**Background**

Survey firms map quarries, farms and forest from sites with no runway. A multirotor covers too little ground on one battery, and a hand-launched wing needs room to land. Our dealers are asking for an electric fixed-wing survey drone that takes off and lands vertically, and that they can repair themselves. It should be a middle-priced product.

**Goals**

- Carry 0.6 kg of payload, with a mapping camera looking straight down.
- Fly for 45 minutes at a survey speed of 18 m/s.
- Hover on 1,250 W from a six-cell, 22.2 V lithium supply.
- At full payload, whatever lifts it in hover can give at least 1.3 times the thrust needed, at every lifting point.
- One person rigs it without tools. Packed, no part exceeds 1.6 m by 1.1 m.
- A dealer can replace whatever a hard landing breaks, using hand tools.

**Constraints**

- 300 aircraft a year.
- Take-off mass 7 kg or less; span 2.5 m or less.
- Withstand 3.5 g in gusts and a level landing at 5 g. People will pick it up by one wing.
- Dry weather, wind up to 8 m/s, take-off and landing on mown grass.
- The camera weighs 260 g. Its body is 68 x 62 x 50 mm, on a flange of 88 x 62 mm with four M3 holes at 79 x 50 mm. The lens is 52 mm across and reaches 24 mm below the flange.
- The operator can disarm it from outside, and one plug isolates the battery.
- We have an assembly shop with printing, milling, laser cutting, composite lay-up, painting and wiring benches. Outside suppliers do moulding, casting, pressing, turning, sheet work, circuit boards and carbon sections.

---

**What hover and cruise each ask for**

I begin with a mass budget of 6.6 kg, but I size the loads for what the pieces add up to. That is about 8.1 kg with full payload and wiring, or 80 N, an estimate still to be weighed. At 3.5 g each wing lifts 80 x 3.5 / 2 = 140 N (110 N at the budget mass).

Hover needs 80 N of thrust. Cruise needs far less: at a glide ratio of 9, 80 / 9 = 9 N. One set of propellers serves both badly. A 15 x 5.5 inch lift propeller at 7,500 rpm advances only 0.14 m x 125 per second = 17.5 m/s, so it hardly pulls at survey speed. Tilting rotors would need a coarser pitch, which costs hover power, and also pivots that carry full thrust. A tail-sitter would stand 1.4 m tall on grass in the wind. I therefore fix four lift rotors and add one nose propeller. The price is about 0.78 kg of motors, controllers and propellers that do nothing in cruise.

**Wing, rotors and tail**

A span of 2.2 m, with a chord of 286 mm at the root and 244 mm at the tip, gives 0.58 m². At a lift coefficient of 1.2 it stalls at √(2 x 80 / (1.225 x 0.58 x 1.2)) = 13.7 m/s, leaving nearly a third in hand at 18 m/s.

The rotors stand 365 mm out on booms, 255 mm ahead of the leading edge and 503 mm behind it. Their discs have a radius of 190.5 mm, so they clear the wing by 64 mm in front and about 37 mm behind, and no thrust is spent on wing skin. The middle of the four lies 41 mm behind my intended centre of gravity, 83 mm aft of the leading edge. The front pair therefore carries 55%. Shifting all four forward by 41 mm would put the rear discs over the trailing edge.

The tail could hang on longer booms, but then each wing would carry half of it through the root joint. I put a V-tail on the body instead, on a 25 x 23 mm carbon tube that runs forward to the centre box.

**What carries the load**

A hand-laid composite shell would mean 600 wings a year out of moulds by hand. Moulded foam gives the shape directly but cannot carry the bending, so carbon tubes do that. The main spar is 20 x 18 mm, with a section modulus of 270 mm³. If it takes the whole wing moment at the centre box, the stress is 140 N x 498 mm / 270 = 258 MPa. The tube's lay-up and bending strength aren't specified yet, so the supplier must state them and a sample has to be broken to confirm them. A 16 x 14 mm tube would see 420 MPa. A 16 x 13 mm rear spar, 109 mm behind, holds the wing and booms in pitch.

Both spars cross a centre box of 3 mm birch plywood, doubled where they pass. The box also holds battery, camera and legs. Laser-cut tabs and slots locate its plates, so at 300 a year it needs only a gluing jig.

Each wing slides over the spars on carbon sleeves. A grooved pin and a sprung slider lock it. Hanging the aircraft by one wing pulls with 80 N on one side of the pin's shoulder, so its 3.4 mm neck is stretched and bent: 80 / 9.1 + 80 x 2.4 / 3.9 = 58 MPa.

**Legs**

Each pair of legs is one strip of 7075-T6, 18 x 4 mm, laser-cut and bent to a 20 mm inside radius, because this alloy cracks in tight bends. Five thicknesses is still tight for it when hardened, so trial bends must come first. The front strip takes 64% of a landing. At 5 g that is 128 N a foot, on a lever of 116 mm from the plate's edge to the toe: 14.8 N m / 48 mm³ = 309 MPa. Across the screw holes, where 36 mm³ is left, it can reach 412 MPa at most, against a yield of about 470 MPa. The holes' edges see more, so repeated hard landings have to be tried. If one front foot took the pair's share, the strip would bend. Two screws change it.

**Drives and surfaces**

| Axis | Needs | Has |
|---|---|---|
| Lift rotor | 0.45 N m in hover, front pair (0.65 N m x 22 N / 32 N) | 0.45 rated, 0.65 peak |
| Nose propeller | 0.52 N m at most in cruise (9 N x 18 m/s / 0.7, at over 71 turns a second) | 0.55 rated, 0.9 peak |
| Aileron | 0.24 N m at 22 m/s, full travel | 0.23 rated, 0.70 peak |
| Ruddervator | 0.09 N m, same case | 0.19 rated, 0.56 peak |

The front lift motors hover right at their rated torque, so their heat in a long hover is to be tested. The surface loads assume a hinge-moment coefficient of 0.5. The aileron's need just passes the rated figure, but that figure is for neutral, where its horn's pin stands 25 mm from the hinge line against a 16 mm servo arm, which multiplies the torque by 1.56. At full travel the arm has turned further than the horn and the ratio is above 1.7, so the servo gives 0.24 / 1.7 = 0.14 N m of its rated 0.15. That is close for an assumed coefficient, so the hinge moment is to be measured.

At peak each lift rotor gives 32 N. The boom, 25 x 23 mm, then carries 32 x 257 = 8.2 N m at the saddle's front mouth, or 19 MPa, so stiffness governs its size. All four rotors lean 3° outboard. In hover that adds 20 N x sin 3° = 1 N sideways on a lever of 0.34 to 0.42 m, which about doubles the 0.41 N m of yaw that each rotor's torque gives (0.65 x 20 / 32). In wind I want that.

**How the pieces are made**

Shell, wings, fins, surfaces and hatch are moulded foam, and their main hollows open in the tool's direction. The motor mounts (1,200 of each shell a year) and the boom saddles (600) are injection-moulded in glass-filled nylon. Horns, servo trays, latch housings and the tail socket are printed in nylon powder, as they are small enough to build many at a time. The root ribs are milled from ASA sheet, which stands sunlight. Motors, controllers, servos, propellers, tubes, autopilot and radios are bought.

**Power and wiring**

One 16 Ah pack feeds everything through a plug rated at 180 A. All five motors at peak draw 4 x 31 + 47 = 171 A. The power board gives each motor its own fuse, so a short in one branch leaves the others alive. Each wing root has a connector with two 40 A contacts per lift motor. It mates as the wing slides on. Leads run through the wing and inside the booms to the controllers in the motor mounts. Two hoses join the pitot probe to its sensor in the left wing.

**Building and servicing it**

The box is built and fitted with its electronics, then the body halves close round it. Legs, tail, power board and cruise motor follow, then camera and battery, then the wings and the propellers. The battery must go in before the wings in the field too: with one wing on, it keeps the centre of gravity inside the feet. The camera comes out forward through the battery's opening. Booms are clamped and keyed, so a dealer can change one and keep its lean.

**Check against the brief**

- Payload and camera: met. The thrust below covers the full 0.6 kg, the flange is screwed down at 79 x 50 mm, and the lens looks down through a 60 mm opening. The camera sits 19 mm from the centre of gravity, so changing payload barely moves the balance.
- 45 minutes: to be tested. 9 N at 18 m/s and 60% drive efficiency is 12 A. A fifth of the pack in reserve and three minutes of hover leave 10 Ah, or 50 minutes, less about two for the 9 W that the electronics draw.
- 18 m/s: to be tested; the stall estimate allows it.
- Hover on 1,250 W: to be tested. The ideal power is 680 W, so the drives must reach 54% overall.
- Thrust of 1.3 times the need: met on full thrust. The front pair is worst, at 64 N / 44.3 N = 1.44.
- Rigging without tools: met. The fins stay on.
- Packing: met. The body is 1.40 x 0.84 m over its spars; a wing is 0.98 x 0.85 m with its propellers turned across the boom.
- Dealer repair: missed in part. Legs, booms and mounts come off by their screws, but the leg plates, the ribs that hold them and the boom saddles are glued in. The leg plates must be screwed in and reachable from below, which costs some belly foam, and must break before their ribs do. Glue on the ribs' tenons carries the leg's load into them, so where the screws go, what they bite into and at what load the plate breaks have to be worked out, and the last of these tried. For a broken saddle we sell the dealer a complete wing, a dearer spare.
- Take-off mass of 7 kg: missed, at an estimated 8.1 kg. The foam and the lift drives are where I would look first. To lose 1.1 kg, the foam must be lighter and the battery smaller, as a lighter aircraft draws less; how much each can give has to be worked out, with stiffness, balance and the 45 minutes.
- Span: met, 2.2 m.
- 3.5 g: not shown yet. The spar's 258 MPa still lacks a stated tube strength to compare it with; the glued joints are to be tested.
- 5 g level landing: to be tested. The leg strips stay below yield except at the holes' edges. I estimate that the front one gives by 16 mm, and as the rear one gives by only 9 mm, the nose dips 5 mm more. A nose propeller that has stopped upright then clears the ground by 37 - 16 - 5 = 16 mm. On legs 20 mm shorter, which give by 15 mm in front, it would strike: 17 - 15 - 5 = -3 mm. The plywood joints are unproven.
- Lifting by a wing: the pin is ample, at 58 MPa where 303 stainless yields at about 200; the rib's glue is to be tested.
- Wind of 8 m/s: to be tested.
- Mown grass: to be tested. The nose propeller clears the ground by only 37 mm, so the autopilot is set to run it only in the air.
- Dry weather: met; the motors and air slots are open.
- Disarming and isolation: met, by a button on the left flank and the battery plug.
- Cost: not costed. Whether it can sell at a middle price has to be worked out before release.

Two more weak spots need measuring. I estimate that a motor rocks on its mount at 133 to 151 Hz, close above the rotor's 125 Hz at full speed. The airspeed probe should read 4 to 6% low, so the first test flights compare it with the satellite speed, upwind and downwind, and the autopilot is given the correction.

The model that follows is still too heavy, and still has the glued leg plates. Please don't release the aircraft until both are put right and it has passed the tests named above.

design.py (build123d, millimetres) builds the pieces and their assembly, and ends with product, the parts list, where each made piece names the folder of its shop programs. Its other words: bodies: what moves as one, the first standing still; joins: how the copies of a body hold; joints: a tree, each at 0 in the pose drawn; stops: copies that meet at the end of a range; loops: pins that close a linkage; springs: their two ends; cables: drawn only; order: each copy with the way it comes from, and how far; show: about six seconds of the product at work; yearly: how many are made in a year; spec: the ratings, loads, sizes and flows of such a product; drives: what moves each axis; tools: tool points with their payload; balances: it walks, flies, swims or balances. Part 1 of 4:

FILE: design.py
"""Lift-plus-cruise VTOL drone: foam airframe on carbon tubes and a plywood centre box, four lift rotors, nose propeller, V-tail.

x runs along the span toward the aircraft's left, y aft from the wing's leading edge, z up, with the ground at GROUND_Z; ON_LEGS stands the finished aircraft on z = 0.
"""

import math
from bisect import bisect
from collections import namedtuple
from functools import cache

from build123d import *


# ---------------------------------------------------------------- sizes: body

# y, crease half width, crease z, lip above, lip below, top z, shoulder z, flank half width, belly half width, belly z
BODY = [
    (-312, 30, 182, 11, 9, 212, 209, 28, 23, 153),
    (-295, 41, 187, 9, 8, 220, 213, 38, 31, 147),
    (-274, 52, 196, 6, 7, 229, 219, 48, 39, 140),
    (-230, 69, 212, 5, 6, 246, 234, 64, 52, 129),
    (-172, 81, 229, 5, 6, 263, 252, 76, 62, 120),
    (-98, 92, 242, 5, 6, 277, 267, 86, 68, 114),
    (-60, 99, 247, 5, 6, 282, 272, 90, 70, 112),
    (-27, 109, 253, 5, 6, 285, 276, 93, 71, 112),
    (-8, 121, 257, 6, 7, 287, 279, 95, 72, 112),
    (10, 137, 259, 8, 9, 288, 281, 96, 72, 112),
    (25, 146, 261, 9, 12, 289, 283, 97, 73, 112),
    (50, 151, 262, 14, 14, 289, 285, 97, 74, 112),
    (90, 152, 265, 15, 16, 289, 286, 98, 75, 112),
    (150, 152, 263, 14, 13, 287, 282, 98, 75, 112),
    (200, 150, 260, 11, 9, 284, 275, 97, 75, 112),
    (240, 146, 257, 7, 5, 281, 269, 96, 74, 112),
    (270, 136, 255, 3, 4, 279, 265, 95, 73, 112),
    (295, 120, 252, 3, 4, 277, 263, 93, 72, 112),
    (320, 104, 249, 5, 6, 275, 263, 89, 71, 112),
    (360, 91, 244, 7, 9, 272, 262, 83, 68, 112),
    (400, 83, 239, 11, 13, 269, 261, 77, 61, 116),
    (460, 73, 232, 14, 15, 265, 259, 68, 51, 134),
    (540, 61, 225, 16, 16, 259, 254, 57, 42, 157),
    (650, 46, 220, 15, 14, 253, 249, 43, 33, 175),
    (760, 33, 217, 13, 11, 247, 244, 31, 25, 186),
    (880, 25, 217, 11, 9, 242, 239, 23, 19, 193),
    (960, 19, 219, 8, 6, 237, 235, 17, 14, 202),
    (990, 12, 220, 5, 4, 232, 231, 11, 9, 209),
    (1000, 6, 220, 2, 2, 226, 225, 5, 4, 214),
]
NOSE_Y, TAIL_SEAM_Y, TAIL_END_Y = -305, 540, 1000
BODY_WALL, TAIL_WALL = 6, 4.5
BODY_RIBS_Y, BODY_RIB = (-80, 20, 195, 340), 10  # foam ribs that the centre box is glued to
HATCH_Y, HATCH_HALF, HATCH_R, HATCH_END, HATCH_GAP = (-190, 322), 54, 28, 22, 0.4
NOTCH_Y, NOTCH_SIZE = -4, (7, 30, 9)  # notches beside the hatch
SCOOP, SCOOP_Z, LIP, LIP_Z = (24, 32), 238, 12, 253  # a fingertip goes down the scoop and under the lip at the hatch's front end
HATCH_RELIEF = (1.2, 244)  # below this height the front end is set back, to swing up about the tongue
TONGUE, TONGUE_OUT, TONGUE_Z = (30, 34), 12, 262  # hooks the hatch's rear end under the body's skin
STRINGER_X, STRINGER_DEPTH = 34, 9  # two plywood stringers, let into the hatch's underside, keep it from bowing under suction
STRINGER_TOP = [254, 266.5, 274.5, 281, 284.5, 284.5, 283, 279.5, 275, 270]  # heights at even steps between the hatch's end blocks
INLET_Y, INLET_H = (-310, -278), 12  # slots in the nose, for air and the motor leads
OUTLET_Y, OUTLET_HALF = (420, 460), 16  # air outlet in the belly
MAGNET_D, MAGNET_H, MAGNET_X = 8, 2, 22  # at the hatch's front end only, far from the compass

# ---------------------------------------------------------------- sizes: wing and tail

# A panel lies along its own x, with y aft and z toward its upper face. Pairs are root and tip.
Panel = namedtuple("Panel", "span nose chord thick camber hinge flap hinges horn horn_seat servo_z")
WING = Panel(span=(130, 1100), nose=(0, 0), chord=(286, 244), thick=0.12, camber=0.03,
             hinge=0.78, flap=(480, 980), hinges=(510, 735, 950), horn=690, horn_seat=12, servo_z=0)  # aileron
FIN = Panel(span=(48, 397), nose=(780, 886), chord=(199, 105), thick=0.09, camber=0,
            hinge=0.72, flap=(48, 368), hinges=(68, 210, 348), horn=96, horn_seat=7, servo_z=-3.4)  # ruddervator
# x, nose set back by, raised by, thickness, camber, trailing edge set back by
WING_TIP = [(1000, 0, 0, 0.12, 0.03, 0), (1020, 1, 0, 0.12, 0.03, 0), (1040, 4, 0, 0.115, 0.03, 0), (1058, 14, 2, 0.1, 0.03, 1),
            (1074, 32, 7, 0.085, 0.028, 4), (1087, 66, 13, 0.07, 0.022, 8), (1096, 118, 18, 0.06, 0.014, 11), (1100, 185, 20, 0.06, 0.005, 13)]
FIN_TIP = [(382, 0, 0, 0.09, 0, 0), (390, 2, 0, 0.08, 0, 0), (395, 7, 0, 0.055, 0, -1), (397, 14, 0, 0.03, 0, -3)]
FIN_FAIRING = [(8, -5, 0, 0.135, 0, 0), (28, -2, 0, 0.108, 0, 0), (48, 0, 0, 0.09, 0, 0)]
WING_Z, INCIDENCE, TIP_SECTIONS = 258, 1, 11
FIN_Z, FIN_DIHEDRAL = 213, 45
TRAILING_EDGE = 3  # blunt, for the foam to fill it
AILERON_RANGE, RUDDERVATOR_RANGE = (-28, 22), (-20, 28)  # up is positive
ROOT_X, RIB = WING.span[0], 3
WING_WALL, FOAM_DRAFT, GLUE = 4.5, 2, 0.1
SPAR_Z = 7  # the spars' axes and the covers' seat, above the chord
Spar = namedtuple("Spar", "y d bore reach sleeve sleeve_end")
MAIN_SPAR, REAR_SPAR = Spar(68, 20, 18, 420, 22, 860), Spar(177, 16, 13, 400, 18, 500)  # sized for the booms' stiffness in pitch
SPARS, SLEEVE_PLAY, SPAR_LEAD_IN = (MAIN_SPAR, REAR_SPAR), 0.1, 0.5
COVER_FRONT, COVER_BACK, COVER_END, COVER_RIM = 15, 0.73, 990, 6  # the back as a share of the chord
BAYS = [(128, 238), (244, 343), (387, 506), (512, 628), (640, 704), (710, 848), (860, 984)]  # hollows between the wing's ribs
SERVO_BAY, SERVO_BAY_BACK = 4, 92  # the bay that stops short of the servo
DUCT_Y, DUCT_Z = (86, 160), (-2, 16)  # cable way through the ribs
SERVICE_AT, SERVICE_FRAME, FRAME_WALL, FRAME_BOSS = (178, 123), (74, 80, 4), 2, (7, 8)  # an opening under the root plug and the sensor
LID_T, LID_SCREWS = 1.5, (62, 68)  # its screwed lid keeps the wing's skin closed against twist
PITOT_AT, PITOT_D, PITOT_TOP, NIPPLE, HOSE_D = (920, 45), 6, -2, (2, 4), 3  # far outboard of the rotors
PITOT_AHEAD, PITOT_STATIC, PITOT_Z = 90, 20, -26  # its mouth ahead of the leading edge, and the static holes behind the mouth
HOSE_WAY = ((83, 92), (3, 11))  # behind the main sleeve, through the outer ribs
PITOT_FOOT, PITOT_SEAT = (22, 34, 1), -7  # the plate that it is glued by, let into the cover
SENSOR, SENSOR_AT, SENSOR_PORTS = (20, 16, 8), (198, 148, 16), 5  # the airspeed sensor hangs from a pad in the left wing
FIN_SPAR_Y, FIN_SPAR_D, FIN_SPAR_X, FIN_SPAR_PLUG, FIN_SPAR_PLAY = 890, 8, (14, 215), 50, 0.03
FIN_STRIP, FIN_STRIP_END = (16, 3), 223  # covers the spar's groove
FIN_DOWEL_Y, FIN_DOWEL_D, FIN_DOWEL_X = 812, 4, (26, 72)  # holds the fin's incidence
FIN_SCREW_X, FIN_SCREW_SEAT, FIN_SCREW_LENGTH, FIN_SPOT = 24, -8.5, 6, (3.4, 2)  # its head seats on the insert, and its tip stands in a blind hole of the spar
FIN_PLUG_Y, FIN_PLUG, FIN_PLUG_NOSE, FIN_SOCKET = 848, (8, 9), (5.5, 7), 14  # the servo's plug mates as the fin slides on
SOCKET_T, SOCKET_FLOOR = 14, 207  # the tail socket fills a slot across the cone and both fin roots

# ---------------------------------------------------------------- sizes: control surface fittings

HINGE_DEPTH, HINGE_GAP, HINGE_LAND, HINGE_BEVEL, FLAP_GAP = 1, 0.8, 1.8, 30, 2
HINGE_W, HINGE_LEAF, HINGE_KNUCKLE, HINGE_T = 16, 13, 3, 1
HORN_W, HORN_Y, HORN_BASE, HORN_T, HORN_DROP = 14, (10, 27), 1.6, 2, 13
SERVO_X, SERVO_Y, SERVO_T = (-32, -4), (-23, 7), 12  # the case, from the arm's middle
SERVO_LUG, SERVO_LUG_T, SERVO_ARM, SERVO_TRAY = 8, 1.5, 16, 7.6
ROD_D, ROD_LENGTH, ROD_OFFSET, ROD_BEND, ROD_TAIL = 1.6, 70, 3.4, 2, 3.2
SERVO_MID_X = sum(SERVO_X) / 2
SERVO_HOLES = [(SERVO_MID_X, SERVO_Y[0] - SERVO_LUG / 2), (SERVO_MID_X, SERVO_Y[1] + SERVO_LUG / 2)]
PILOT = 1.7  # for 2.2 tapping screws

# ---------------------------------------------------------------- sizes: wing root fittings

# D-sub 9W4, shell size B, wide side down; the two ribs together give its mating distance
PLUG_AT, PLUG_SCREWS, PLUG_FLANGE, PLUG_BODY, PLUG_POWER = (109, 8.5), 47.04, (53, 12.5, 1), (41.2, 10.7, 5), (15.1, 8.2)  # plus, minus
PLUG_SHELL, PLUG_TAPER, PLUG_NUT = (38.9, 9.2, 5.9), 10, (5, 3)
PLUG_SIGNAL_PINS = [(-2.74, 1.42), (0, 1.42), (2.74, 1.42), (-1.37, -1.42), (1.37, -1.42)]
RIB_HOLE, RIB_SINK, FLAT_HEAD, FLAT_HEAD_HIGH = 3.2, 6.8, 5.5, 1.65  # ISO 7046 M3, driven from the seam and sunk 0.25 below it
WING_BOARD, BOARD_T, BOARD_R, PIN_PLAY = (56, 19), 1.6, 3, 0.3
WING_BOARD_POWER, WING_BOARD_SIGNAL = (24, 4.2), (5.2, 6.6)  # wire pads, mirrored about both axes
LATCH_AT, LATCH_PIN, LATCH_GROOVE, LATCH_THREAD, LATCH_PITCH = (151, 10), 6, 3.4, 4, 0.7
LATCH_HOUSING, LATCH_Z, LATCH_SCREWS, LATCH_PLAY = (28, 7.2), (-12.4, 8.6), 20, 0.3
INSERT_D, INSERT_LENGTH, INSERT_FLANGE = 4, 4, (6, 1)  # knurled M3 inserts
SLIDER_W, SLIDER_T, SLIDER_Z, SLIDER_HOLE, SLIDER_RISE, SLIDER_TRAVEL, BUTTON = 12, 3, (-4.6, 7.2), 7.2, 1.8, 1.9, (7, 16.5)
SPRING_D, SPRING_WIRE, SPRING_FITTED, SPRING_FREE = 3, 0.4, 6.5, 8.3

# ---------------------------------------------------------------- sizes: booms and drives

BOOM_X, BOOM_Z, BOOM_D, BOOM_BORE, BOOM_LENGTH = 365, 256, 25, 23, 280
ROTOR_Y, BOOM_SETBACK = (-255, 503), 30
CANT = 3  # all four rotors lean outboard, so that their thrust adds to their torque in yaw
SADDLE_Y, SADDLE_D = (2, 300), 29
SADDLE_RING, SADDLE_DRAFT, SADDLE_CORE, BOOM_PLAY = 2.6, 0.6, 24.5, 0.03  # a ring round each sleeve; the booms' seats are reamed from the core's taper
SADDLE_WINDOWS, SADDLE_WINDOW_Z = ((93, 121), (128, 159)), (-3.5, 9.5)  # for the cables
SADDLE_SLIT, SADDLE_LUG, PINCH_AT, PINCH_Z = (2, 24), (10, 12, 23), 10, -18.5  # the clamp at each mouth
INDEX_AT, INDEX_BOSS, INDEX_HOLE = 12, (9, 18), 3.1  # a screw's tip in a hole near the boom's inner end sets the cant
SADDLE_ROOF, SADDLE_SLOT = (29, 170), 20  # ahead and aft of the roof the foam would run out thin over the saddle, and is slotted
MOUNT_AXES, MOUNT_MID, MOUNT_TOP, MOUNT_DEPTH, MOUNT_WALL, MOUNT_DECK, MOUNT_GAP = (32, 43), -2, 8, 16, 2, 3, 0.2
COLLAR_Y, COLLAR_D, CLAMP_X, CLAMP_Y, CLAMP_T, CLAMP_HALF = (26, 72), 29, 19, (47, 63), 3.8, 23.5
PEG_Y, PEG_D, PEG_LENGTH = 55, 4, 2  # each shell's peg stands in a hole of the boom
CLAMP_BOSS, CLAMP_PILOT = (6.4, 9.5), 2.4  # for 2.9 thread-forming screws
# Two ribs under the deck reach down into the bottom shell, beside the controller, and keep the motor from rocking at rotor speed
MOUNT_RIB_X, MOUNT_RIB_SPLAY, MOUNT_RIB_T, MOUNT_RIB_DRAFT, MOUNT_RIB_R = 21, 9, 2.3, 0.6, 1.2  # they close in toward the boom
MOUNT_RIB_Y, MOUNT_RIB_DEPTH = (-20, 8, 18, 30), 7  # the corners of a rib's lower edge, which is deepest between the middle two
LEAD_SLOT = (-29, 13, 11)  # y, width, length
SHAFT_WAY = 10  # under the motor's shaft and circlip
Motor = namedtuple("Motor", "d yoke stator stack slots poles base ring seat shaft bearing holes")
LIFT = Motor(d=46.4, yoke=1, stator=41, stack=12, slots=18, poles=24, base=40, ring=23, seat=28, shaft=4, bearing=(9, 4),
             holes=[(12.5, a) for a in (45, 135, 225, 315)])  # four M3 on a 25 circle
CRUISE = Motor(d=42.5, yoke=1.8, stator=35, stack=20, slots=12, poles=14, base=36, ring=38, seat=51, shaft=5, bearing=(11, 5),
               holes=[(12.5, 45), (9.5, 135), (12.5, 225), (9.5, 315)])  # four M3 at 19 and 25
MOTOR_BASE_T, PROP_SCREWS, PROP_STUD = 4, 12, 6  # two M3 at 12 for a lift propeller, M6 for the nose propeller
# radius, chord, blade angle, thickness
LIFT_BLADE = [(7, 14, 0, 0.34), (22, 17, 9, 0.24), (40, 28, 19, 0.12), (65, 35, 18, 0.09), (95, 34, 13, 0.08), (130, 28, 10, 0.07), (165, 20, 8, 0.07), (183, 13, 7, 0.08), (190.5, 6, 7, 0.12)]
NOSE_BLADE = [(6, 11, 40, 0.5), (22, 15, 44, 0.32), (42, 23, 41, 0.16), (68, 28, 31, 0.11), (100, 25, 22, 0.09), (132, 18, 17, 0.08), (156, 11, 15, 0.09), (165, 5, 14, 0.14)]
LIFT_HUB, NOSE_HUB, NOSE_PROP_ANGLE = (22, 6), (20, 11), 55
THRUST_Z, FIREWALL_T, CROSS_T, CROSS_R = 182, 6, 2.5, 24.5
FIREWALL_NUT, FIREWALL_FLANGE = (4.2, 5), (9, 1)  # shorter than the wood is thick, with the flange behind it
SPINNER, WASHER_T = (18, 20), 2
LIFT_ESC, CRUISE_ESC, CRUISE_ESC_Y = (25, 44, 8), (32, 64, 14), -243
ESC_WINDOW = (48, 22)  # with the battery out, the cruise controller is drawn aft through the nose bulkhead and its pad

# ---------------------------------------------------------------- sizes: legs

LEG_Y, LEG_W, LEG_T, LEG_R, LEG_TIP_R = (-69, 352), 18, 4, 20, 6
LEG_SEAT_Z, LEG_KNEE_X, LEG_HEEL_X, LEG_TOE_X, LEG_SCREW_X = 119, 53, 130, 154, 22  # the seat and its screws
GROUND_Z = -20  # low enough to keep the nose propeller off the ground when the legs give
LEG_EDGE = 0.3  # the cut edges are broken, for the hand and the paint
LEG_PLATE, LEG_RIB_Y = (76, 40, 9), 14
LEG_RIB_CORNER = (6, 8)  # the ribs reach under the side plates, and their corners are cut off to clear the belly
LEG_EAR, LEG_TENON_Z = 9, (146, 156)  # at each end an ear rises through the floor, and is tenoned into the side plate
LEG_PLATE_PLAY = 0.6  # between its ribs, for their slots' play and the plywood's thickness; the epoxy fills it

# ---------------------------------------------------------------- sizes: centre box and what it carries

PLY, TAB, SLOT_PLAY, M3_CLEAR, M4_CLEAR, M3_WASHER = 3, 20, 0.2, 3.4, 4.5, (7, 3.2, 0.5)
BOX_HALF, FLOOR_Z, DECK_Z = 56, 139, 228
FLOOR_Y, DECK_Y, BULKHEAD_Y = (-216, 374), (-211, 454), (172, 358)
FLOOR_TABS, DECK_TABS, BULKHEAD_TABS, LEG_RIB_TABS = (LEG_Y[0], 16, 140, 220, 310), (-150, -50, 40, 152, 250, 330), (162, 206), (-24, 24)
SPAR_WEB = [(216, 238), (193, 277), (100, 283), (50, 283), (28, 238)]  # the side plate's top round both spars
SIDE_OUTLINE = [(-85, 139), (372, 139), (372, 238), *SPAR_WEB, (-172, 238), (-216, 220), (-216, 190)]
SIDE_WINDOWS, SIGNAL_HOLE = [(-46, 10, 152, 218), (22, 90, 152, 218), (102, 160, 152, 218), (187, 262, 152, 218), (274, 329, 152, 218)], (109, 256, 12)
DOUBLER_FOOT = 220
BATTERY_WINDOW, SERVICE_WINDOW, WINDOW_HALF = (-168, 46), (208, 300), 46
LEAD_WINDOW = (33, 50, 82, 146)
CLIP, CLIP_WALL, CLIP_Y, CLIP_Z = (7, 10, 27), 1, (-85, 16, 96), 171.5  # for the cruise leads, on the right side plate
BEAM_Z, BEAM_HALF, BEAM_KNEE_Y = 160, (13, 46, 55), -246
STIFFENER_D, STIFFENER_BORE, STIFFENER_Y, STIFFENER_Z = 25, 23, (355, 897), (203, 214)  # one tube carries the tail's twist
BATTERY, BATTERY_Y, STRAP_Y, STRAP = (77, 193, 66), -105, (-152, -38), (20, 1.2)  # its place sets the balance
BATTERY_PAD, BATTERY_STOP, BATTERY_STOP_X, HANDLE_HIGH = (76, 60, 5), (20, 10), 39, 28
QS10, QS10_Y, QS10_EARS = (32, 26, 16), 60, 21
POWER_BOARD, POWER_BOARD_Y, POWER_BOARD_HOLES, SPACER = (88, 86), 254, (78, 76), 6  # it lifts out through the service window
TERMINALS, TERMINAL, TERMINAL_THREAD, TERMINAL_PINS, TERMINAL_PIN = ((-8, 33), (8, 33)), (12, 12, 9), 7.5, 4, 1.6  # plus and minus
BRANCHES = {"left front": (-33, 5), "left rear": (-33, -10), "right front": (33, 5), "right rear": (33, -10), "cruise": (33, 20)}  # a fuse and an XT60 each
XT60, XT60_PINS, XT60_PIN = (15.6, 8.2, 8), 7.2, 4.2  # plus lies toward the board's middle
LUG, LUG_BARREL = (10, 1.5), (7.5, 8, 20)
POWER_BOARD_PLUG, REGULATOR_PLUG = (22, -37), (31, -24)
AUTOPILOT, AUTOPILOT_Y, TRAY, DAMPER = (44, 68, 16), 122, (52, 74), (10, 6)
# the autopilot's sockets: x, y, z in its case, and the way that each faces
PORTS = {"regulator": (-14, 34, 4, "+y"), "right tail": (-4.7, 34, 4, "+y"), "left tail": (4.7, 34, 4, "+y"), "telemetry": (14, 34, 4, "+y"),
         "camera": (-14, -34, 4, "-y"), "satellite": (0, 34, 11, "+y"), "switch": (11, 34, 11, "+y"), "receiver": (0, 24, 16, "+z"),
         "left wing": (22, -12, 8, "+x"), "right wing": (-22, -12, 8, "-x"), "power": (-11, 34, 11, "+y"), "cruise": (-22, 11, 8, "-x")}
LEAD_PLUG, LEAD_PLUG_OUT = (7.5, 4, 7), 3
REGULATOR, TELEMETRY, SIDE_UNIT_AT = (22, 44, 11), (24, 44, 10), (40, 184)
GNSS, GNSS_Y = (44, 14), 430
CAMERA, CAMERA_Y, CAMERA_FLANGE, CAMERA_SCREWS, LENS = (68, 62, 50), 64, (88, 62, 2), (79, 50), (52, 24)  # under the main spar, so that the payload keeps the balance
CAMERA_SLIDE = 51  # it comes out forward, over the battery's stops and through its window
SWITCH_X, SWITCH_AT, SWITCH_D = 86, (300, 190), 12

# ---------------------------------------------------------------- sizes: aerials

RECEIVER, RECEIVER_Y, RECEIVER_Z = (42, 28, 12), 72, 287
DIPOLE, DIPOLE_D = [(0, 300.8), (10, 300.8), (20, 300.8), (27, 297), (34, 292), (45, 290.3), (60, 289.5), (79, 288.2)], 3.2  # x, z
AERIAL_Y, AERIAL_Z, AERIAL = 640, 254, (6, 24)

FLOOR_TOP, DECK_TOP, BOX_OUT = FLOOR_Z + PLY, DECK_Z + PLY, BOX_HALF + PLY
BODY_HALF, WING_START = ROOT_X - RIB, ROOT_X + RIB
BATTERY_FRONT, BATTERY_BACK, BATTERY_MID_Z = BATTERY_Y - BATTERY[1] / 2, BATTERY_Y + BATTERY[1] / 2, FLOOR_TOP + BATTERY[2] / 2
NOSE_BULKHEAD_Y, BATTERY_STOP_Y = BATTERY_FRONT - BATTERY_PAD[2] - PLY, BATTERY_BACK + 0.5
WASHER_SEAT = MOUNT_DECK - M3_WASHER[2]  # the motor screws' washers lie flush in the mount's deck
ON_WING = Pos(0, 0, WING_Z) * Rot(-INCIDENCE, 0, 0)
ON_FIN = Pos(0, 0, FIN_Z) * Rot(0, -FIN_DIHEDRAL, 0)
ON_BOOM = Pos(BOOM_X, 0, BOOM_Z)
ON_LEGS = Pos(0, 0, -GROUND_Z)
UP = (Align.CENTER, Align.CENTER, Align.MIN)
DOWN = (Align.CENTER, Align.CENTER, Align.MAX)


# ---------------------------------------------------------------- helpers


def slab(x0, x1, y0, y1, z0, z1):
    return Solid.make_box(x1 - x0, y1 - y0, z1 - z0, Plane((x0, y0, z0)))


def rod(a, b, d):
    a, b = Vector(a), Vector(b)
    return Solid.make_cylinder(d / 2, (b - a).length, Plane(a, z_dir=b - a))


def spread(a, b, count):
    return [a + (b - a) * k / (count - 1) for k in range(count)]


def polar(r, angle):
    return r * math.cos(math.radians(angle)), r * math.sin(math.radians(angle))


def corners(w, h):
    return [(sx * w / 2, sy * h / 2) for sx in (1, -1) for sy in (1, -1)]


def outline(points, radius=0):
    """A flat face on XY through the points, with round corners."""
    turn = sum(a[0] * b[1] - a[1] * b[0] for a, b in zip(points, [*points[1:], points[0]]))
    face = Face(Wire.make_polygon([Vector(*p) for p in (points if turn > 0 else points[::-1])]))
    return face.fillet_2d(radius, face.vertices()) if radius else face


def window(u0, u1, v0, v1, radius=0):
    return outline([(u0, v0), (u1, v0), (u1, v1), (u0, v1)], radius)


def symmetric(half):
    return [*half, *((-u, v) for u, v in half[::-1])]


def prism(face, plane, start, end):
    return Solid.extrude(plane.offset(start) * face, plane.z_dir * (end - start))


def row_at(rows, at):
    """The row at a place between the given ones, on curves that never overshoot them."""
    keys = [r[0] for r in rows]
    k = min(max(bisect(keys, at) - 1, 0), len(rows) - 2)
    h = keys[k + 1] - keys[k]
    t = (at - keys[k]) / h

    def slope(i, c):
        p, q = ((rows[j + 1][c] - rows[j][c]) / (keys[j + 1] - keys[j]) for j in (max(i - 1, 0), min(i, len(rows) - 2)))
        return 2 * p * q / (p + q) if p * q > 0 else 0

    return [(1 + 2 * t) * (1 - t) ** 2 * rows[k][c] + t * (1 - t) ** 2 * h * slope(k, c)
            + t * t * (3 - 2 * t) * rows[k + 1][c] + t * t * (t - 1) * h * slope(k + 1, c) for c in range(1, len(rows[0]))]


def across(place, flip="x"):
    """The right-hand place that mirrors a left-hand one; the piece is symmetric, or mirrored, along its own axis flip."""
    plane = Plane(place)
    origin, x, z = (Vector(-v.X, v.Y, v.Z) for v in (plane.origin, plane.x_dir, plane.z_dir))
    return Plane(origin, x_dir=-x if flip == "x" else x, z_dir=-z if flip == "z" else z).location


def both(places, flip="x"):
    return [*places, *(across(p, flip) for p in places)]


def facing(at, way):
    return Plane(Vector(at), z_dir=Vector(way)).location


# ---------------------------------------------------------------- the body's skin


def arch(y, half):
    """A curve across the body, from one half of its control polygon."""
    poles = [(x, y, z) for x, z in half] + [(-x, y, z) for x, z in half[-2::-1]]
    spans = len(poles) - 3
    return Edge.make_bspline(poles, [0, 0, 0, *range(spans + 1), spans, spans, spans], 3)


def body_section(y, wall=0):
    """A shallow dome above the crease, flanks that lean in below it. With wall: the room inside, which leaves the wing roots solid."""
    w, zc, up, down, top, shoulder, flank, belly, keel = row_at(BODY, y)
    if wall:
        w = flank + 7 * math.tanh((w - flank) / 7) - 1.3 * wall
        zc, top, shoulder, keel = zc - 0.25 * wall, top - 1.05 * wall, shoulder - 1.1 * wall, keel + 1.05 * wall
        flank, belly, up = min(flank - 1.1 * wall, w - 1), belly - wall, 0.8 * up
    over, lip = w - flank, zc - down
    deep = lip - keel
    upper = [(w, zc), (w, zc + 0.6 * up), (0.94 * w, zc + up), (0.8 * w, (zc + up + shoulder) / 2), (0.6 * w, shoulder), (0.3 * w, top), (0, top)]
    lower = [(w, zc), (w, zc - down / 2), (w - 0.2 * over, lip), (w - 0.7 * over, lip - 0.02 * deep), (flank, lip - 0.1 * deep),
             (0.6 * flank + 0.4 * belly, lip - 0.45 * deep), (0.1 * flank + 0.9 * belly, keel + 0.2 * deep), (0.85 * belly, keel), (0.4 * belly, keel), (0, keel)]
    return Wire([arch(y, upper), arch(y, lower)])


@cache
def body_loft(y0, y1, wall=0, step=16):
    return Solid.make_loft([body_section(y, wall) for y in spread(y0, y1, round((y1 - y0) / step) + 1)])


def body_face(y):
    """The section at y as a flat face on XY, for the formers."""
    return Plane.XZ.offset(-y).to_local_coords(Face(body_section(y)))


def fuselage_skin():
    return body_loft(NOSE_Y, TAIL_SEAM_Y)


def fuselage_hollow():
    return body_loft(NOSE_Y - 3, TAIL_SEAM_Y + 3, BODY_WALL, 34)


def beam_outline():
    return outline(symmetric(list(zip(BEAM_HALF, (NOSE_Y, BEAM_KNEE_Y, NOSE_BULKHEAD_Y)))))


def doubler_outline():
    return [(SPAR_WEB[0][0], DOUBLER_FOOT), *SPAR_WEB, (SPAR_WEB[-1][0], DOUBLER_FOOT)]


def grown(points, by):
    return Face(outline(points).outer_wire().offset_2d(by, kind=Kind.INTERSECTION))


def hatch_outline(gap=0):
    return window(gap - HATCH_HALF, HATCH_HALF - gap, HATCH_Y[0] + gap, HATCH_Y[1] - gap, HATCH_R - gap)


@cache
def fuselage_outside():
    """The left half as its cavity forms it, with the slot for the wing latch's button and the finger scoop ahead of the hatch."""
    (y, z), front = LATCH_AT, HATCH_Y[0]
    scoop = [(front + 3, SCOOP_Z), (front - SCOOP[1] / 2, SCOOP_Z), (front - 1.5 * SCOOP[1], SCOOP_Z + 24), (front + 3, SCOOP_Z + 36)]
    with BuildPart() as half:
        add(fuselage_skin())
        add(slab(0, BODY_HALF, NOSE_Y - 5, TAIL_SEAM_Y + 5, 0, 400), mode=Mode.INTERSECT)
        add(ON_WING * slab(BODY_HALF - SLIDER_T - 1.5, ROOT_X, y - BUTTON[0] / 2 - 1, y + BUTTON[0] / 2 + 1, z, z + 30), mode=Mode.SUBTRACT)
        add(prism(outline(scoop), Plane.YZ, -5, SCOOP[0] / 2), mode=Mode.SUBTRACT)
    return half.part


@cache
def fuselage_rooms():
    """All that the core forms in the left half; each is open toward the middle."""
    (lx, ly, lt), (nx, ny, nz) = LEG_PLATE, NOTCH_SIZE
    notch_z = row_at(BODY, NOTCH_Y)[5] - nz / 2
    with BuildPart() as hollow:
        add(fuselage_hollow())
        for y in BODY_RIBS_Y:
            add(slab(BOX_OUT, ROOT_X, y - BODY_RIB / 2, y + BODY_RIB / 2, 100, 300), mode=Mode.SUBTRACT)
        for y in LEG_Y:
            add(slab(lx / 4, ROOT_X, y - ly / 2 + 3, y + ly / 2 - 3, 100, LEG_SEAT_Z + lt), mode=Mode.SUBTRACT)
        add(slab(HATCH_HALF - 4, ROOT_X, NOTCH_Y - ny / 2 - 5, NOTCH_Y + ny / 2 + 5, notch_z - 5, 300), mode=Mode.SUBTRACT)
        add(slab(-SCOOP[0], SCOOP[0] / 2 + 5, HATCH_Y[0] - SCOOP[1] - 8, HATCH_Y[0] + 3, SCOOP_Z - 5, 300), mode=Mode.SUBTRACT)
        add(slab(-TONGUE[0], TONGUE[0] / 2 + 5, HATCH_Y[1] - 3, HATCH_Y[1] + TONGUE_OUT + 6, TONGUE_Z + PLY + GLUE, 300), mode=Mode.SUBTRACT)
    (py, pz), (hy, hz), housing = PLUG_AT, LATCH_AT, LATCH_HOUSING[0] / 2 + 0.3
    flange_y = (NOSE_Y - 1, NOSE_Y + FIREWALL_FLANGE[1] + 0.5)
    flange_reach = polar(CROSS_R, 45)[0] + FIREWALL_FLANGE[0] / 2 + 0.3
    return [
        hollow.part,
        prism(hatch_outline(), Plane.XY, DECK_TOP, 300),
        prism(window(NOTCH_Y - ny / 2, NOTCH_Y + ny / 2, notch_z, 300, 3), Plane.YZ, 0, HATCH_HALF + nx),
        prism(grown(SIDE_OUTLINE, 0.5), Plane.YZ, -5, BOX_OUT),
        prism(grown(doubler_outline(), 0.3), Plane.YZ, -5, BOX_OUT + PLY + GLUE),
        slab(-5, flange_reach, *flange_y, THRUST_Z - flange_reach, THRUST_Z + flange_reach),
        prism(beam_outline(), Plane.XY, BEAM_Z, BEAM_Z + PLY + GLUE),
        *(slab(-5, lx / 2 + 0.3, y - ly / 2 - 0.3, y + ly / 2 + 0.3, LEG_SEAT_Z, FLOOR_Z) for y in LEG_Y),
        *(slab(-5, LEG_KNEE_X + 25, y - LEG_W / 2 - 0.5, y + LEG_W / 2 + 0.5, 100, LEG_SEAT_Z + 0.2) for y in LEG_Y),
        *(ON_WING * rod((-5, s.y, SPAR_Z), (ROOT_X, s.y, SPAR_Z), s.d + GLUE) for s in SPARS),
        ON_WING * prism(window(py - PLUG_FLANGE[0] / 2 - 0.5, hy - housing + 3, pz - 9, pz + 7, 3), Plane.YZ, -5, ROOT_X),
        ON_WING * prism(window(hy - housing, hy + housing, hz + LATCH_Z[0] - 0.3, hz + LATCH_Z[1] + 0.3, 2), Plane.YZ, -5, ROOT_X),
        prism(window(*INLET_Y, THRUST_Z - INLET_H / 2, THRUST_Z + INLET_H / 2, 4), Plane.YZ, -5, 70),
        prism(window(-OUTLET_HALF, OUTLET_HALF, *OUTLET_Y, 10), Plane.XY, 100, 160),
        rod((0, CAMERA_Y, 100), (0, CAMERA_Y, FLOOR_Z), LENS[0] + 8),
    ]


def switch_hole():
    return rod((0, *SWITCH_AT), (ROOT_X, *SWITCH_AT), SWITCH_D + GLUE)


@cache
def fuselage_half():
    with BuildPart() as half:
        add(fuselage_outside())
        for room in fuselage_rooms():
            add(room, mode=Mode.SUBTRACT)
    return half.part


def make_left_fuselage():
    with BuildPart() as half:
        add(fuselage_half())
        add(switch_hole(), mode=Mode.SUBTRACT)
    return half.part


def make_right_fuselage():
    return mirror(fuselage_half(), Plane.YZ)


MAGNETS = [(x, HATCH_Y[0] + HATCH_END / 2) for x in (MAGNET_X, -MAGNET_X)]
STRINGERS = [Plane.YZ.offset(x - PLY / 2) for x in (STRINGER_X, -STRINGER_X)]


def stringer_outline():
    top = [Vector(*p) for p in zip(spread(HATCH_Y[0] + HATCH_END, HATCH_Y[1] - HATCH_END, len(STRINGER_TOP)), STRINGER_TOP)]
    bottom = [p - Vector(0, STRINGER_DEPTH) for p in top]
    return Face(Wire([spline(bottom), Edge.make_line(bottom[-1], top[-1]), spline(top[::-1]), Edge.make_line(top[0], bottom[0])]))


@cache
def hatch_outside():
    rx, ry, _ = RECEIVER
    with BuildPart() as hatch:
        add(fuselage_skin())
        add(prism(hatch_outline(HATCH_GAP), Plane.XY, DECK_TOP, 300), mode=Mode.INTERSECT)
        add(slab(-rx / 2 - 0.3, rx / 2 + 0.3, RECEIVER_Y - ry / 2 - 0.3, RECEIVER_Y + ry / 2 + 0.3, RECEIVER_Z, 300), mode=Mode.SUBTRACT)
    return hatch.part


@cache
def hatch_rooms():
    with BuildPart() as vault:
        add(fuselage_hollow())
        add(slab(-HATCH_HALF - 2, HATCH_HALF + 2, HATCH_Y[0] + HATCH_END, HATCH_Y[1] - HATCH_END, DECK_TOP - 5, 300), mode=Mode.INTERSECT)
    front = slab(6 - HATCH_HALF, HATCH_HALF - 6, HATCH_Y[0] - 2, HATCH_Y[0] + HATCH_END - 2, DECK_Z, HATCH_RELIEF[1])
    relief = front - prism(Pos(0, HATCH_RELIEF[0]) * hatch_outline(HATCH_GAP), Plane.XY, DECK_Z - 1, 300)
    return [vault.part, relief.solid(), rod((0, RECEIVER_Y + 8, DECK_Z), (0, RECEIVER_Y + 8, RECEIVER_Z + 1), 8),
            slab(-SCOOP[0] / 2, SCOOP[0] / 2, HATCH_Y[0] - 2, HATCH_Y[0] + LIP, DECK_Z, LIP_Z),
            slab(-TONGUE[0] / 2 - GLUE, TONGUE[0] / 2 + GLUE, HATCH_Y[1] - HATCH_END - 2, HATCH_Y[1] + 2, DECK_Z, TONGUE_Z + PLY),
            *(prism(stringer_outline(), plane, -GLUE, PLY + GLUE) for plane in STRINGERS),
            *(rod((x, y, DECK_Z), (x, y, DECK_TOP + MAGNET_H), MAGNET_D + GLUE) for x, y in MAGNETS)]


def make_hatch():
    with BuildPart() as hatch:
        add(hatch_outside())
        add(hatch_rooms(), mode=Mode.SUBTRACT)
    return hatch.part


def make_hatch_stringer():
    with BuildPart() as stringer:
        with BuildSketch():
            add(stringer_outline())
        extrude(amount=PLY)
    return stringer.part


def make_hatch_tongue():
    with BuildPart() as tongue:
        with BuildSketch():
            add(outline(symmetric([(TONGUE[0] / 2, -TONGUE[1]), (TONGUE[0] / 2, -TONGUE_OUT), (TONGUE[0] / 2 - 4, 0)]), 3))
        extrude(amount=PLY)
    return tongue.part


# ---------------------------------------------------------------- aerofoils


def station(panel, x):
    """The nose's y and the chord at x."""
    t = (x - panel.span[0]) / (panel.span[1] - panel.span[0])
    return [a + (b - a) * t for a, b in (panel.nose, panel.chord)]


def height(f, side, chord, thick, camber, edge=TRAILING_EDGE):
    """NACA four-digit section with a blunt trailing edge: z at the share f of the chord, above (1) or below (-1)."""
    half = 5 * thick * (0.2969 * math.sqrt(f) - 0.126 * f - 0.3516 * f**2 + 0.2843 * f**3 - 0.1036 * f**4)
    mean = camber * ((0.8 * f - f * f) / 0.16 if f < 0.4 else (0.2 + 0.8 * f - f * f) / 0.36)
    return chord * (mean + side * half) + side * f * edge / 2


def foil(chord, thick, camber, edge=TRAILING_EDGE, count=14):
    shares = [(k / count) ** 2 for k in range(count + 1)]
    return [(f * chord, height(f, side, chord, thick, camber, edge)) for side, run in ((1, shares[::-1]), (-1, shares[1:])) for f in run]


def spline(points):
    return Edge.make_spline(points, parameters=list(range(len(points))))


def foil_wire(points):
    return Wire([spline(points), Edge.make_line(points[-1], points[0])])


def skin_at(panel, x, f, side):
    nose, chord = station(panel, x)
    return Vector(x, nose + f * chord, height(f, side, chord, panel.thick, panel.camber))


def panel_section(panel, x, rows=None):
    nose, chord = station(panel, x)
    back, rise, thick, camber, over = row_at(rows, x) if rows else (0, 0, panel.thick, panel.camber, 0)
    return foil_wire([Vector(x, nose + back + u, rise + v) for u, v in foil(chord + over - back, thick, camber)])


def inner_section(panel, x, wall, shares, rows=None):
    """The room under the skin, between two shares of the chord."""
    nose, chord = station(panel, x)
    back, _, thick, camber, _ = row_at(rows, x) if rows else (0, 0, panel.thick, panel.camber, 0)
    upper, lower = ([Vector(x, nose + back + f * (chord - back), height(f, side, chord - back, thick, camber) - side * wall)
                     for f in (u * u for u in spread(*map(math.sqrt, shares), 9))] for side in (1, -1))
    return Wire([spline(upper), Edge.make_line(upper[-1], lower[-1]), spline(lower[::-1]), Edge.make_line(lower[0], upper[0])])


@cache
def straight_skin(panel, x0, x1):
    return Solid.make_loft([panel_section(panel, x0), panel_section(panel, x1)])


def tip_stations(rows, count):
    """Evenly along the leading edge, and so closer together toward the end, where it turns aft."""
    along = [(x + back / 2, x) for x, back, *_ in rows]
    return [row_at(along, s)[0] for s in spread(along[0][0], along[-1][0], count)]


def tip_skin(panel, rows, count):
    return Solid.make_loft([panel_section(panel, x, rows) for x in tip_stations(rows, count)])


# ---------------------------------------------------------------- control surfaces and their linkage


def on_hinge(panel, x):
    """The place on the hinge line at x: its own x runs along the hinge."""
    a, b = (skin_at(panel, s, panel.hinge, 1) - Vector(0, 0, HINGE_DEPTH) for s in panel.flap)
    way = (b - a).normalized()
    return Plane(a + (b - a) * ((x - a.X) / (b.X - a.X)), x_dir=way, z_dir=Vector(0, 0, 1) - way * way.Z).location


def on_leaf(panel, x):
    """As on_hinge, tilted to lie in the upper face."""
    way = skin_at(panel, x, panel.hinge + 0.01, 1) - skin_at(panel, x, panel.hinge - 0.01, 1)
    return on_hinge(panel, x) * Rot(math.degrees(math.atan2(way.Z, way.Y)), 0, 0)


Linkage = namedtuple("Linkage", "servo rod horn pin")


def linkage(panel):
    """The places of servo, pushrod, horn and the horn's pin; both levers hang straight down at neutral."""
    hinge = on_hinge(panel, panel.horn)
    servo_z, pin_z = panel.servo_z - hinge.position.Z, -panel.horn_seat - HORN_DROP
    slope = math.asin((pin_z - servo_z + SERVO_ARM) / ROD_LENGTH)
    servo = hinge * Pos(0, -ROD_LENGTH * math.cos(slope), servo_z)
    return Linkage(servo, servo * Pos(0, 0, -SERVO_ARM) * Rot(math.degrees(slope), 0, 0), hinge * Pos(0, 0, -panel.horn_seat), hinge * Pos(0, 0, pin_z))


def flap_zone(panel, profile, x0, x1):
    """What lies behind a profile (y, z) round the hinge line, from x0 to x1."""
    behind = on_hinge(panel, panel.horn) * prism(outline([*profile, (120, profile[-1][1]), (120, profile[0][1])]), Plane.YZ, -400, 400)
    return (behind & slab(x0, x1, -50, 1100, -60, 60)).solid()


def leaf_recesses(panel):
    floor = window(-HINGE_W / 2 - 0.3, HINGE_W / 2 + 0.3, -HINGE_LEAF - 0.5, HINGE_LEAF + 0.5)
    return [Solid.extrude(on_leaf(panel, x) * Pos(0, 0, -HINGE_KNUCKLE / 2) * floor, (0, 0, 10)) for x in panel.hinges]


def flap_cut_out(panel):
    return flap_zone(panel, [(-HINGE_GAP, 20), (-HINGE_GAP, -40)], panel.flap[0] - (panel is FIN) * 5, panel.flap[1])


def servo_pocket(panel):
    face = window(SERVO_X[0] - 3, ROD_OFFSET + 3, SERVO_Y[0] - SERVO_LUG - 0.5, SERVO_Y[1] + SERVO_LUG + 0.5, 2)
    return linkage(panel).servo * prism(face, Plane.XY, -25, SERVO_TRAY)


@cache
def flap_outside(panel):
    land, drop = -HINGE_LAND, -40
    profile = [(HINGE_GAP, 20), (HINGE_GAP, land), (HINGE_GAP + (land - drop) * math.tan(math.radians(HINGE_BEVEL)), drop)]
    with BuildPart() as flap:
        add(straight_skin(panel, panel.flap[0] - 10, panel.flap[1] + 10))
        add(flap_zone(panel, profile, panel.flap[0] + FLAP_GAP, panel.flap[1] - FLAP_GAP), mode=Mode.INTERSECT)
        add(leaf_recesses(panel), mode=Mode.SUBTRACT)
    return flap.part


def horn_recess(panel):
    return linkage(panel).horn * slab(-HORN_W / 2 - 0.3, HORN_W / 2 + 0.3, 0, HORN_Y[1] + 0.5, -15, 0)


@cache
def control_surface(panel):
    with BuildPart() as flap:
        add(flap_outside(panel))
        add(horn_recess(panel), mode=Mode.SUBTRACT)
    return flap.part


def make_left_aileron():
    return control_surface(WING)


def make_right_aileron():
    return mirror(control_surface(WING), Plane.YZ)


def make_left_ruddervator():
    return control_surface(FIN)


def make_right_ruddervator():
    return mirror(control_surface(FIN), Plane.YZ)


def make_horn():
    with BuildPart() as horn:
        with Locations((0, sum(HORN_Y) / 2, 0)):
            Box(HORN_W, HORN_Y[1] - HORN_Y[0], HORN_BASE, align=DOWN)
        fillet(horn.edges().filter_by(Axis.Z), 2)
        with BuildSketch(Plane.YZ):
            add(outline([(HORN_Y[0] + 1, -HORN_BASE), (HORN_Y[1] - 2, -HORN_BASE), (1.5, -HORN_DROP - 2.2), (-1.5, -HORN_DROP + 2.2)]))
            with Locations((0, -HORN_DROP)):
                Circle(3)
                Circle(ROD_D / 2 + 0.15, mode=Mode.SUBTRACT)
        extrude(amount=HORN_T / 2, both=True)
    return horn.part


def make_pushrod():
    with BuildPart() as wire:
        with BuildLine() as path:
            FilletPolyline((-ROD_TAIL, 0), (ROD_OFFSET, 0), (ROD_OFFSET, ROD_LENGTH), (-ROD_TAIL, ROD_LENGTH), radius=ROD_BEND)
        with BuildSketch(Plane.YZ.offset(-ROD_TAIL)):
            Circle(ROD_D / 2)
        sweep(path=path.wire())
    return wire.part


def make_servo_tray():
    w, lug = SERVO_X[1] - SERVO_X[0], SERVO_LUG - 0.3
    with BuildPart() as tray:
        add(slab(-w / 2, w / 2, SERVO_Y[0] - SERVO_LUG, SERVO_Y[1] + SERVO_LUG, SERVO_T / 2 + 0.1, SERVO_TRAY))
        for (_, y), out in zip(SERVO_HOLES, (-1, 1)):
            with Locations((0, y + out * (SERVO_LUG - lug) / 2, SERVO_LUG_T / 2)):
                Box(12, lug, SERVO_TRAY - SERVO_LUG_T / 2, align=UP)
            with Locations((0, y, 0)):
                Cylinder(PILOT / 2, SERVO_TRAY, align=UP, mode=Mode.SUBTRACT)
        with Locations((0, sum(SERVO_Y) / 2, 0)):
            Cylinder(w / 4, 20, mode=Mode.SUBTRACT)  # the glue keys into it
    return tray.part


# ---------------------------------------------------------------- wings


def cover_back(x):
    return COVER_BACK * station(WING, x)[1]


def cover_prism(x0, x1, gap=0):
    """The room of a cover: below the seat, and wider toward the underside."""
    seat = outline([(x0, COVER_FRONT + gap), (x1 - gap, COVER_FRONT + gap), (x1 - gap, cover_back(x1) - gap), (x0, cover_back(x0) - gap)])
    grow = 25 * math.tan(math.radians(FOAM_DRAFT))
    mouth = Pos(0, 0, SPAR_Z - 25) * seat.outer_wire().offset_2d(grow, kind=Kind.INTERSECTION)
    return Solid.make_loft([Pos(0, 0, SPAR_Z) * seat.outer_wire(), mouth], ruled=True)


@cache
def wing_bays():
    room = Solid.make_loft([inner_section(WING, x, WING_WALL, (0.05, 0.78)) for x in (ROOT_X - 10, WING_TIP[0][0])])
    (sx, sy, sz), (w, length, _) = SENSOR_AT, SENSOR
    pad = slab(sx - w / 2, sx + w / 2, sy - length / 2, sy + length / 2, sz, 45)
    front, bays = COVER_FRONT + COVER_RIM, []
    for k, (x0, x1) in enumerate(BAYS):
        back0, back1 = (SERVO_BAY_BACK if k == SERVO_BAY else cover_back(x) - COVER_RIM for x in (x0, x1))
        plan = outline([(x0, front), (x1, front), (x1, back1), (x0, back0)], 5)
        bays.append(((prism(plan, Plane.XY, -20, 40) & room) - pad).solid())
    return bays


def wing_ways():
    """The grooves for the spar sleeves, the cable duct and the hoses' way, which the wing and its covers share."""
    lead_y = linkage(WING).servo.position.Y + sum(SERVO_Y) / 2
    duct_end = BAYS[SERVO_BAY - 1][0] + 10
    return [*(rod((ROOT_X, s.y, SPAR_Z), (s.sleeve_end + 1, s.y, SPAR_Z), s.sleeve + GLUE) for s in SPARS),
            prism(window(*HOSE_WAY[0], *HOSE_WAY[1], 2), Plane.YZ, BAYS[SERVO_BAY - 1][1] - 10, BAYS[-1][0] + 10),
            prism(window(*DUCT_Y, *DUCT_Z, 3), Plane.YZ, BAYS[0][1] - 10, duct_end),
            prism(window(lead_y - 7, lead_y + 7, -3, SPAR_Z + 1, 2), Plane.YZ, BAYS[SERVO_BAY - 1][1] - 10, WING.horn + SERVO_MID_X)]


def saddle_channel():
    r = SADDLE_D / 2 + GLUE / 2
    with BuildPart() as channel:
        with BuildSketch(Plane.XZ.offset(20)):
            with Locations((0, -20)):
                SlotCenterToCenter(40, 2 * r, rotation=90)
        extrude(amount=-SADDLE_Y[1] - 40)
    with BuildSketch() as rings:
        for at, d in SADDLE_SPARS:
            with Locations((at.Y, at.Z - 20)):
                SlotCenterToCenter(40, d + 2 * (SADDLE_RING + GLUE), rotation=90)
    slots = [window(BOOM_X - SADDLE_SLOT / 2, BOOM_X + SADDLE_SLOT / 2, *y, 8) for y in ((-20, SADDLE_ROOF[0]), (SADDLE_ROOF[1], SADDLE_Y[1]))]
    ring = REAR_SPAR.sleeve / 2 + SADDLE_RING + 0.5
    slots.append(window(BOOM_X - r - 2 * GLUE, BOOM_X + r + 2 * GLUE, REAR_SPAR.y - ring, REAR_SPAR.y + ring, 1))
    rooms = [channel.part.solid(), *(prism(face, Plane.YZ, -r - GLUE, r + GLUE) for face in rings.faces())]
    return [*(ON_WING.inverse() * ON_BOOM * room for room in rooms), *(prism(slot, Plane.XY, -20, 30) for slot in slots)]


@cache
def wing_outside():
    with BuildPart() as wing:
        add(straight_skin(WING, WING_START, WING_TIP[0][0]))
        add(tip_skin(WING, WING_TIP, TIP_SECTIONS))
        add(flap_cut_out(WING), mode=Mode.SUBTRACT)
        add(leaf_recesses(WING), mode=Mode.SUBTRACT)
    return wing.part


@cache
def wing_rooms():
    """All that is open to the underside."""
    return [cover_prism(ROOT_X, COVER_END), *wing_bays(), *wing_ways(), *saddle_channel(), servo_pocket(WING)]

@cache
def make_left_wing():
    with BuildPart() as wing:
        add(wing_outside())
        for room in wing_rooms():
            add(room, mode=Mode.SUBTRACT)
    return wing.part


def make_right_wing():
    return mirror(make_left_wing(), Plane.YZ)


def long_wing_skin():
    return straight_skin(WING, ROOT_X - 40, WING.span[1])


def pitot_seat():
    (x, y), (w, length, _) = PITOT_AT, PITOT_FOOT
    return prism(window(x - w / 2 - 0.3, x + w / 2 + 0.3, y - length / 2 - 0.3, y + length / 2 + 0.3, 6), Plane.XY, -20, PITOT_SEAT)


def on_service_opening():
    """The middle of the opening, in the wing's underside; z points into the wing."""
    (x, y), chord = SERVICE_AT, station(WING, SERVICE_AT[0])[1]
    a, b = (skin_at(WING, x, (y + s * SERVICE_FRAME[1] / 2) / chord, -1) for s in (-1, 1))
    return Pos((a + b) / 2) * Rot(math.degrees(math.atan2(b.Z - a.Z, b.Y - a.Y)), 0, 0)


def service_opening():
    (x, y), (w, length, _) = SERVICE_AT, SERVICE_FRAME
    return prism(window(x - w / 2 - GLUE, x + w / 2 + GLUE, y - length / 2 - 2 * GLUE, y + length / 2 + 2 * GLUE, 6), Plane.XY, -30, SPAR_Z)


def make_service_frame():
    w, length, high = SERVICE_FRAME
    with BuildPart() as frame:
        with BuildSketch():
            RectangleRounded(w, length, 6)
            RectangleRounded(w - 4 * FRAME_WALL, length - 4 * FRAME_WALL, 2, mode=Mode.SUBTRACT)
        extrude(amount=high)
        with Locations(*corners(*LID_SCREWS)):
            Cylinder(FRAME_BOSS[0] / 2, FRAME_BOSS[1], align=UP)
            Cylinder(PILOT / 2, FRAME_BOSS[1], align=UP, mode=Mode.SUBTRACT)
        with BuildSketch():
            RectangleRounded(w - 2 * FRAME_WALL + 0.6, length - 2 * FRAME_WALL + 0.6, 4)
        extrude(amount=LID_T, mode=Mode.SUBTRACT)
    return frame.part


def make_service_lid():
    with BuildPart() as lid:
        with BuildSketch():
            RectangleRounded(SERVICE_FRAME[0] - 2 * FRAME_WALL, SERVICE_FRAME[1] - 2 * FRAME_WALL, 4)
            with Locations(*corners(*LID_SCREWS)):
                Circle(1.2, mode=Mode.SUBTRACT)
        extrude(amount=LID_T)
    return lid.part


@cache
def cover_blank(outer, probe):
    """A wing cover before the wing's underside shapes it."""
    side = SADDLE_D / 2 + 3 * GLUE
    x0, x1 = (BOOM_X + side, WING.span[1]) if outer else (WING_START, BOOM_X - side)
    with BuildPart() as blank:
        add(cover_prism(ROOT_X, COVER_END, GLUE))
        add(slab(x0, x1, 0, 300, -30, 30), mode=Mode.INTERSECT)
        for room in (*wing_bays(), *wing_ways(), servo_pocket(WING) if outer else service_opening()):
            add(room, mode=Mode.SUBTRACT)
        if probe:
            with Locations((*PITOT_AT, PITOT_SEAT + WING_WALL)):
                Box(PITOT_FOOT[0] + 2 * WING_WALL, PITOT_FOOT[1] + 2 * WING_WALL, WING_WALL, align=DOWN)  # backs the seat
            add([pitot_seat(), rod((*PITOT_AT, -30), (*PITOT_AT, 10), PITOT_D + GLUE)], mode=Mode.SUBTRACT)
    return blank.part


@cache
def wing_cover(outer, probe=False):
    with BuildPart() as cover:
        add(cover_blank(outer, probe))
        add(long_wing_skin(), mode=Mode.INTERSECT)
    return cover.part


def make_left_inner_cover():
    return wing_cover(False)


def make_right_inner_cover():
    return mirror(wing_cover(False), Plane.YZ)


def make_left_outer_cover():
    return wing_cover(True, True)


def make_right_outer_cover():
    return mirror(wing_cover(True), Plane.YZ)


def plug_shell(grow=0):
    """The D of the plug's shell, or so much outside it."""
    w, h, lean = PLUG_SHELL[0] / 2 + grow, PLUG_SHELL[1] / 2 + grow, math.tan(math.radians(PLUG_TAPER))
    return outline(symmetric([(w + h * lean, -h), (w - h * lean, h)]), 2.5 + grow)


def root_rib(holes, screws):
    """The seam is its upper face."""
    with BuildPart() as rib:
        with BuildSketch():
            add(Face(foil_wire([Vector(u, v) for u, v in foil(WING.chord[0], WING.thick, WING.camber)])))
            for y, z, d in holes:
                with Locations((y, z)):
                    Circle(d / 2, mode=Mode.SUBTRACT)
            with Locations(PLUG_AT):
                add(plug_shell(0.3), mode=Mode.SUBTRACT)
            with Locations((34, 5)):
                SlotOverall(32, 14, rotation=7, mode=Mode.SUBTRACT)
            with Locations((212, 6)):
                SlotOverall(34, 8, rotation=-3, mode=Mode.SUBTRACT)
        extrude(amount=RIB)
        with Locations(*((*at, RIB) for at in screws)):
            CounterSinkHole(RIB_HOLE / 2, RIB_SINK / 2, counter_sink_angle=90)
    return rib.part


PLUG_HOLES = [(PLUG_AT[0] + s * PLUG_SCREWS / 2, PLUG_AT[1]) for s in (1, -1)]
LATCH_HOLES = [(LATCH_AT[0] + s * LATCH_SCREWS / 2, LATCH_AT[1]) for s in (1, -1)]


def make_left_body_rib():
    return root_rib([*((s.y, SPAR_Z, s.d + GLUE) for s in SPARS), (*LATCH_AT, LATCH_PIN + 0.8)], PLUG_HOLES + LATCH_HOLES)


def make_right_body_rib():
    return mirror(make_left_body_rib(), Plane.YZ)


def make_right_wing_rib():
    return root_rib([*((s.y, SPAR_Z, s.sleeve + GLUE) for s in SPARS), (*LATCH_AT, LATCH_THREAD + 0.2)], PLUG_HOLES)


def make_left_wing_rib():
    return mirror(make_right_wing_rib(), Plane.YZ)


# The latch lies round its pin: z points into the body from the rib's inner face, and y is up.
PIN_NECK, PIN_LAND, PIN_CONE, PIN_TIP, PIN_STUD, PIN_RUN_OUT = SLIDER_T + LATCH_PLAY, 1, 3.5, 2, RIB + 6.5, 2


def make_latch_pin():
    r, neck = LATCH_PIN / 2, LATCH_GROOVE / 2
    with BuildPart() as pin:
        with BuildSketch(Plane.XZ):
            add(outline([(0, -RIB - PIN_STUD), (LATCH_THREAD / 2 - 0.5, -RIB - PIN_STUD), (LATCH_THREAD / 2, -RIB - PIN_STUD + 0.5),
                         (LATCH_THREAD / 2, -RIB), (r, -RIB), (r, 0), (neck, 0), (neck, PIN_NECK), (r, PIN_NECK), (r, PIN_NECK + PIN_LAND),
                         (PIN_TIP / 2, PIN_NECK + PIN_LAND + PIN_CONE), (0, PIN_NECK + PIN_LAND + PIN_CONE)]))
        revolve(axis=Axis.Z)
    return pin.part


def make_latch_slider():
    with BuildPart() as slider:
        with BuildSketch():
            add(outline(symmetric([(SLIDER_W / 2, SLIDER_Z[0]), (SLIDER_W / 2, SLIDER_Z[1]), (BUTTON[0] / 2, SLIDER_Z[1]), (BUTTON[0] / 2, BUTTON[1])]), 0.5))
            with Locations((0, SLIDER_RISE)):
                Circle(SLIDER_HOLE / 2, mode=Mode.SUBTRACT)
        extrude(amount=SLIDER_T)
    return slider.part


def make_latch_housing():
    w, t = LATCH_HOUSING
    with BuildPart() as housing:
        with BuildSketch():
            add(window(-w / 2, w / 2, *LATCH_Z, 2))
            with Locations((LATCH_SCREWS / 2, 0), (-LATCH_SCREWS / 2, 0)):
                Circle(M3_CLEAR / 2, mode=Mode.SUBTRACT)
            Circle(LATCH_PIN / 2 + 0.6, mode=Mode.SUBTRACT)
        extrude(amount=t)
        with Locations((LATCH_SCREWS / 2, 0, t), (-LATCH_SCREWS / 2, 0, t)):
            Hole(INSERT_D / 2, INSERT_LENGTH)
        with BuildSketch():
            add(window(-SLIDER_W / 2 - 0.4, SLIDER_W / 2 + 0.4, SLIDER_Z[0] - SLIDER_TRAVEL, SLIDER_Z[1]))
            add(window(-BUTTON[0] / 2 - 0.6, BUTTON[0] / 2 + 0.6, 0, BUTTON[1]))
            add(window(-SPRING_D / 2 - 0.4, SPRING_D / 2 + 0.4, SLIDER_Z[0] - SPRING_FITTED, 0))
        extrude(amount=SLIDER_T + 0.6, mode=Mode.SUBTRACT)
    return housing.part


def make_latch_spring():
    return tube(SPRING_D, SPRING_D - 2 * SPRING_WIRE, SPRING_FITTED)


PLUG_PINS = [*((s * x, 0, 3) for s in (-1, 1) for x in PLUG_POWER), *((x, y, 0.7) for x, y in PLUG_SIGNAL_PINS)]


def make_wing_board():
    px, py = WING_BOARD_POWER
    with BuildPart() as board:
        with BuildSketch():
            RectangleRounded(*WING_BOARD, BOARD_R)
            for x, y, d in PLUG_PINS:
                with Locations((x, y)):
                    Circle((d + PIN_PLAY) / 2, mode=Mode.SUBTRACT)
            with Locations(*corners(2 * px, 2 * py)):
                Circle(2.15 / 2, mode=Mode.SUBTRACT)
        extrude(amount=BOARD_T)
    return board.part


# ---------------------------------------------------------------- tail


def fin_groove(y, d, end):
    """A round-bottomed groove from the root, open to the underside."""
    r = (d + GLUE) / 2
    with BuildPart() as groove:
        with BuildSketch(Plane.YZ.offset(FIN.span[0] - 5)):
            with Locations((y, -10)):
                SlotCenterToCenter(20, 2 * r, rotation=90)
        extrude(amount=end - FIN.span[0] + 5)
    return groove.part.solid()
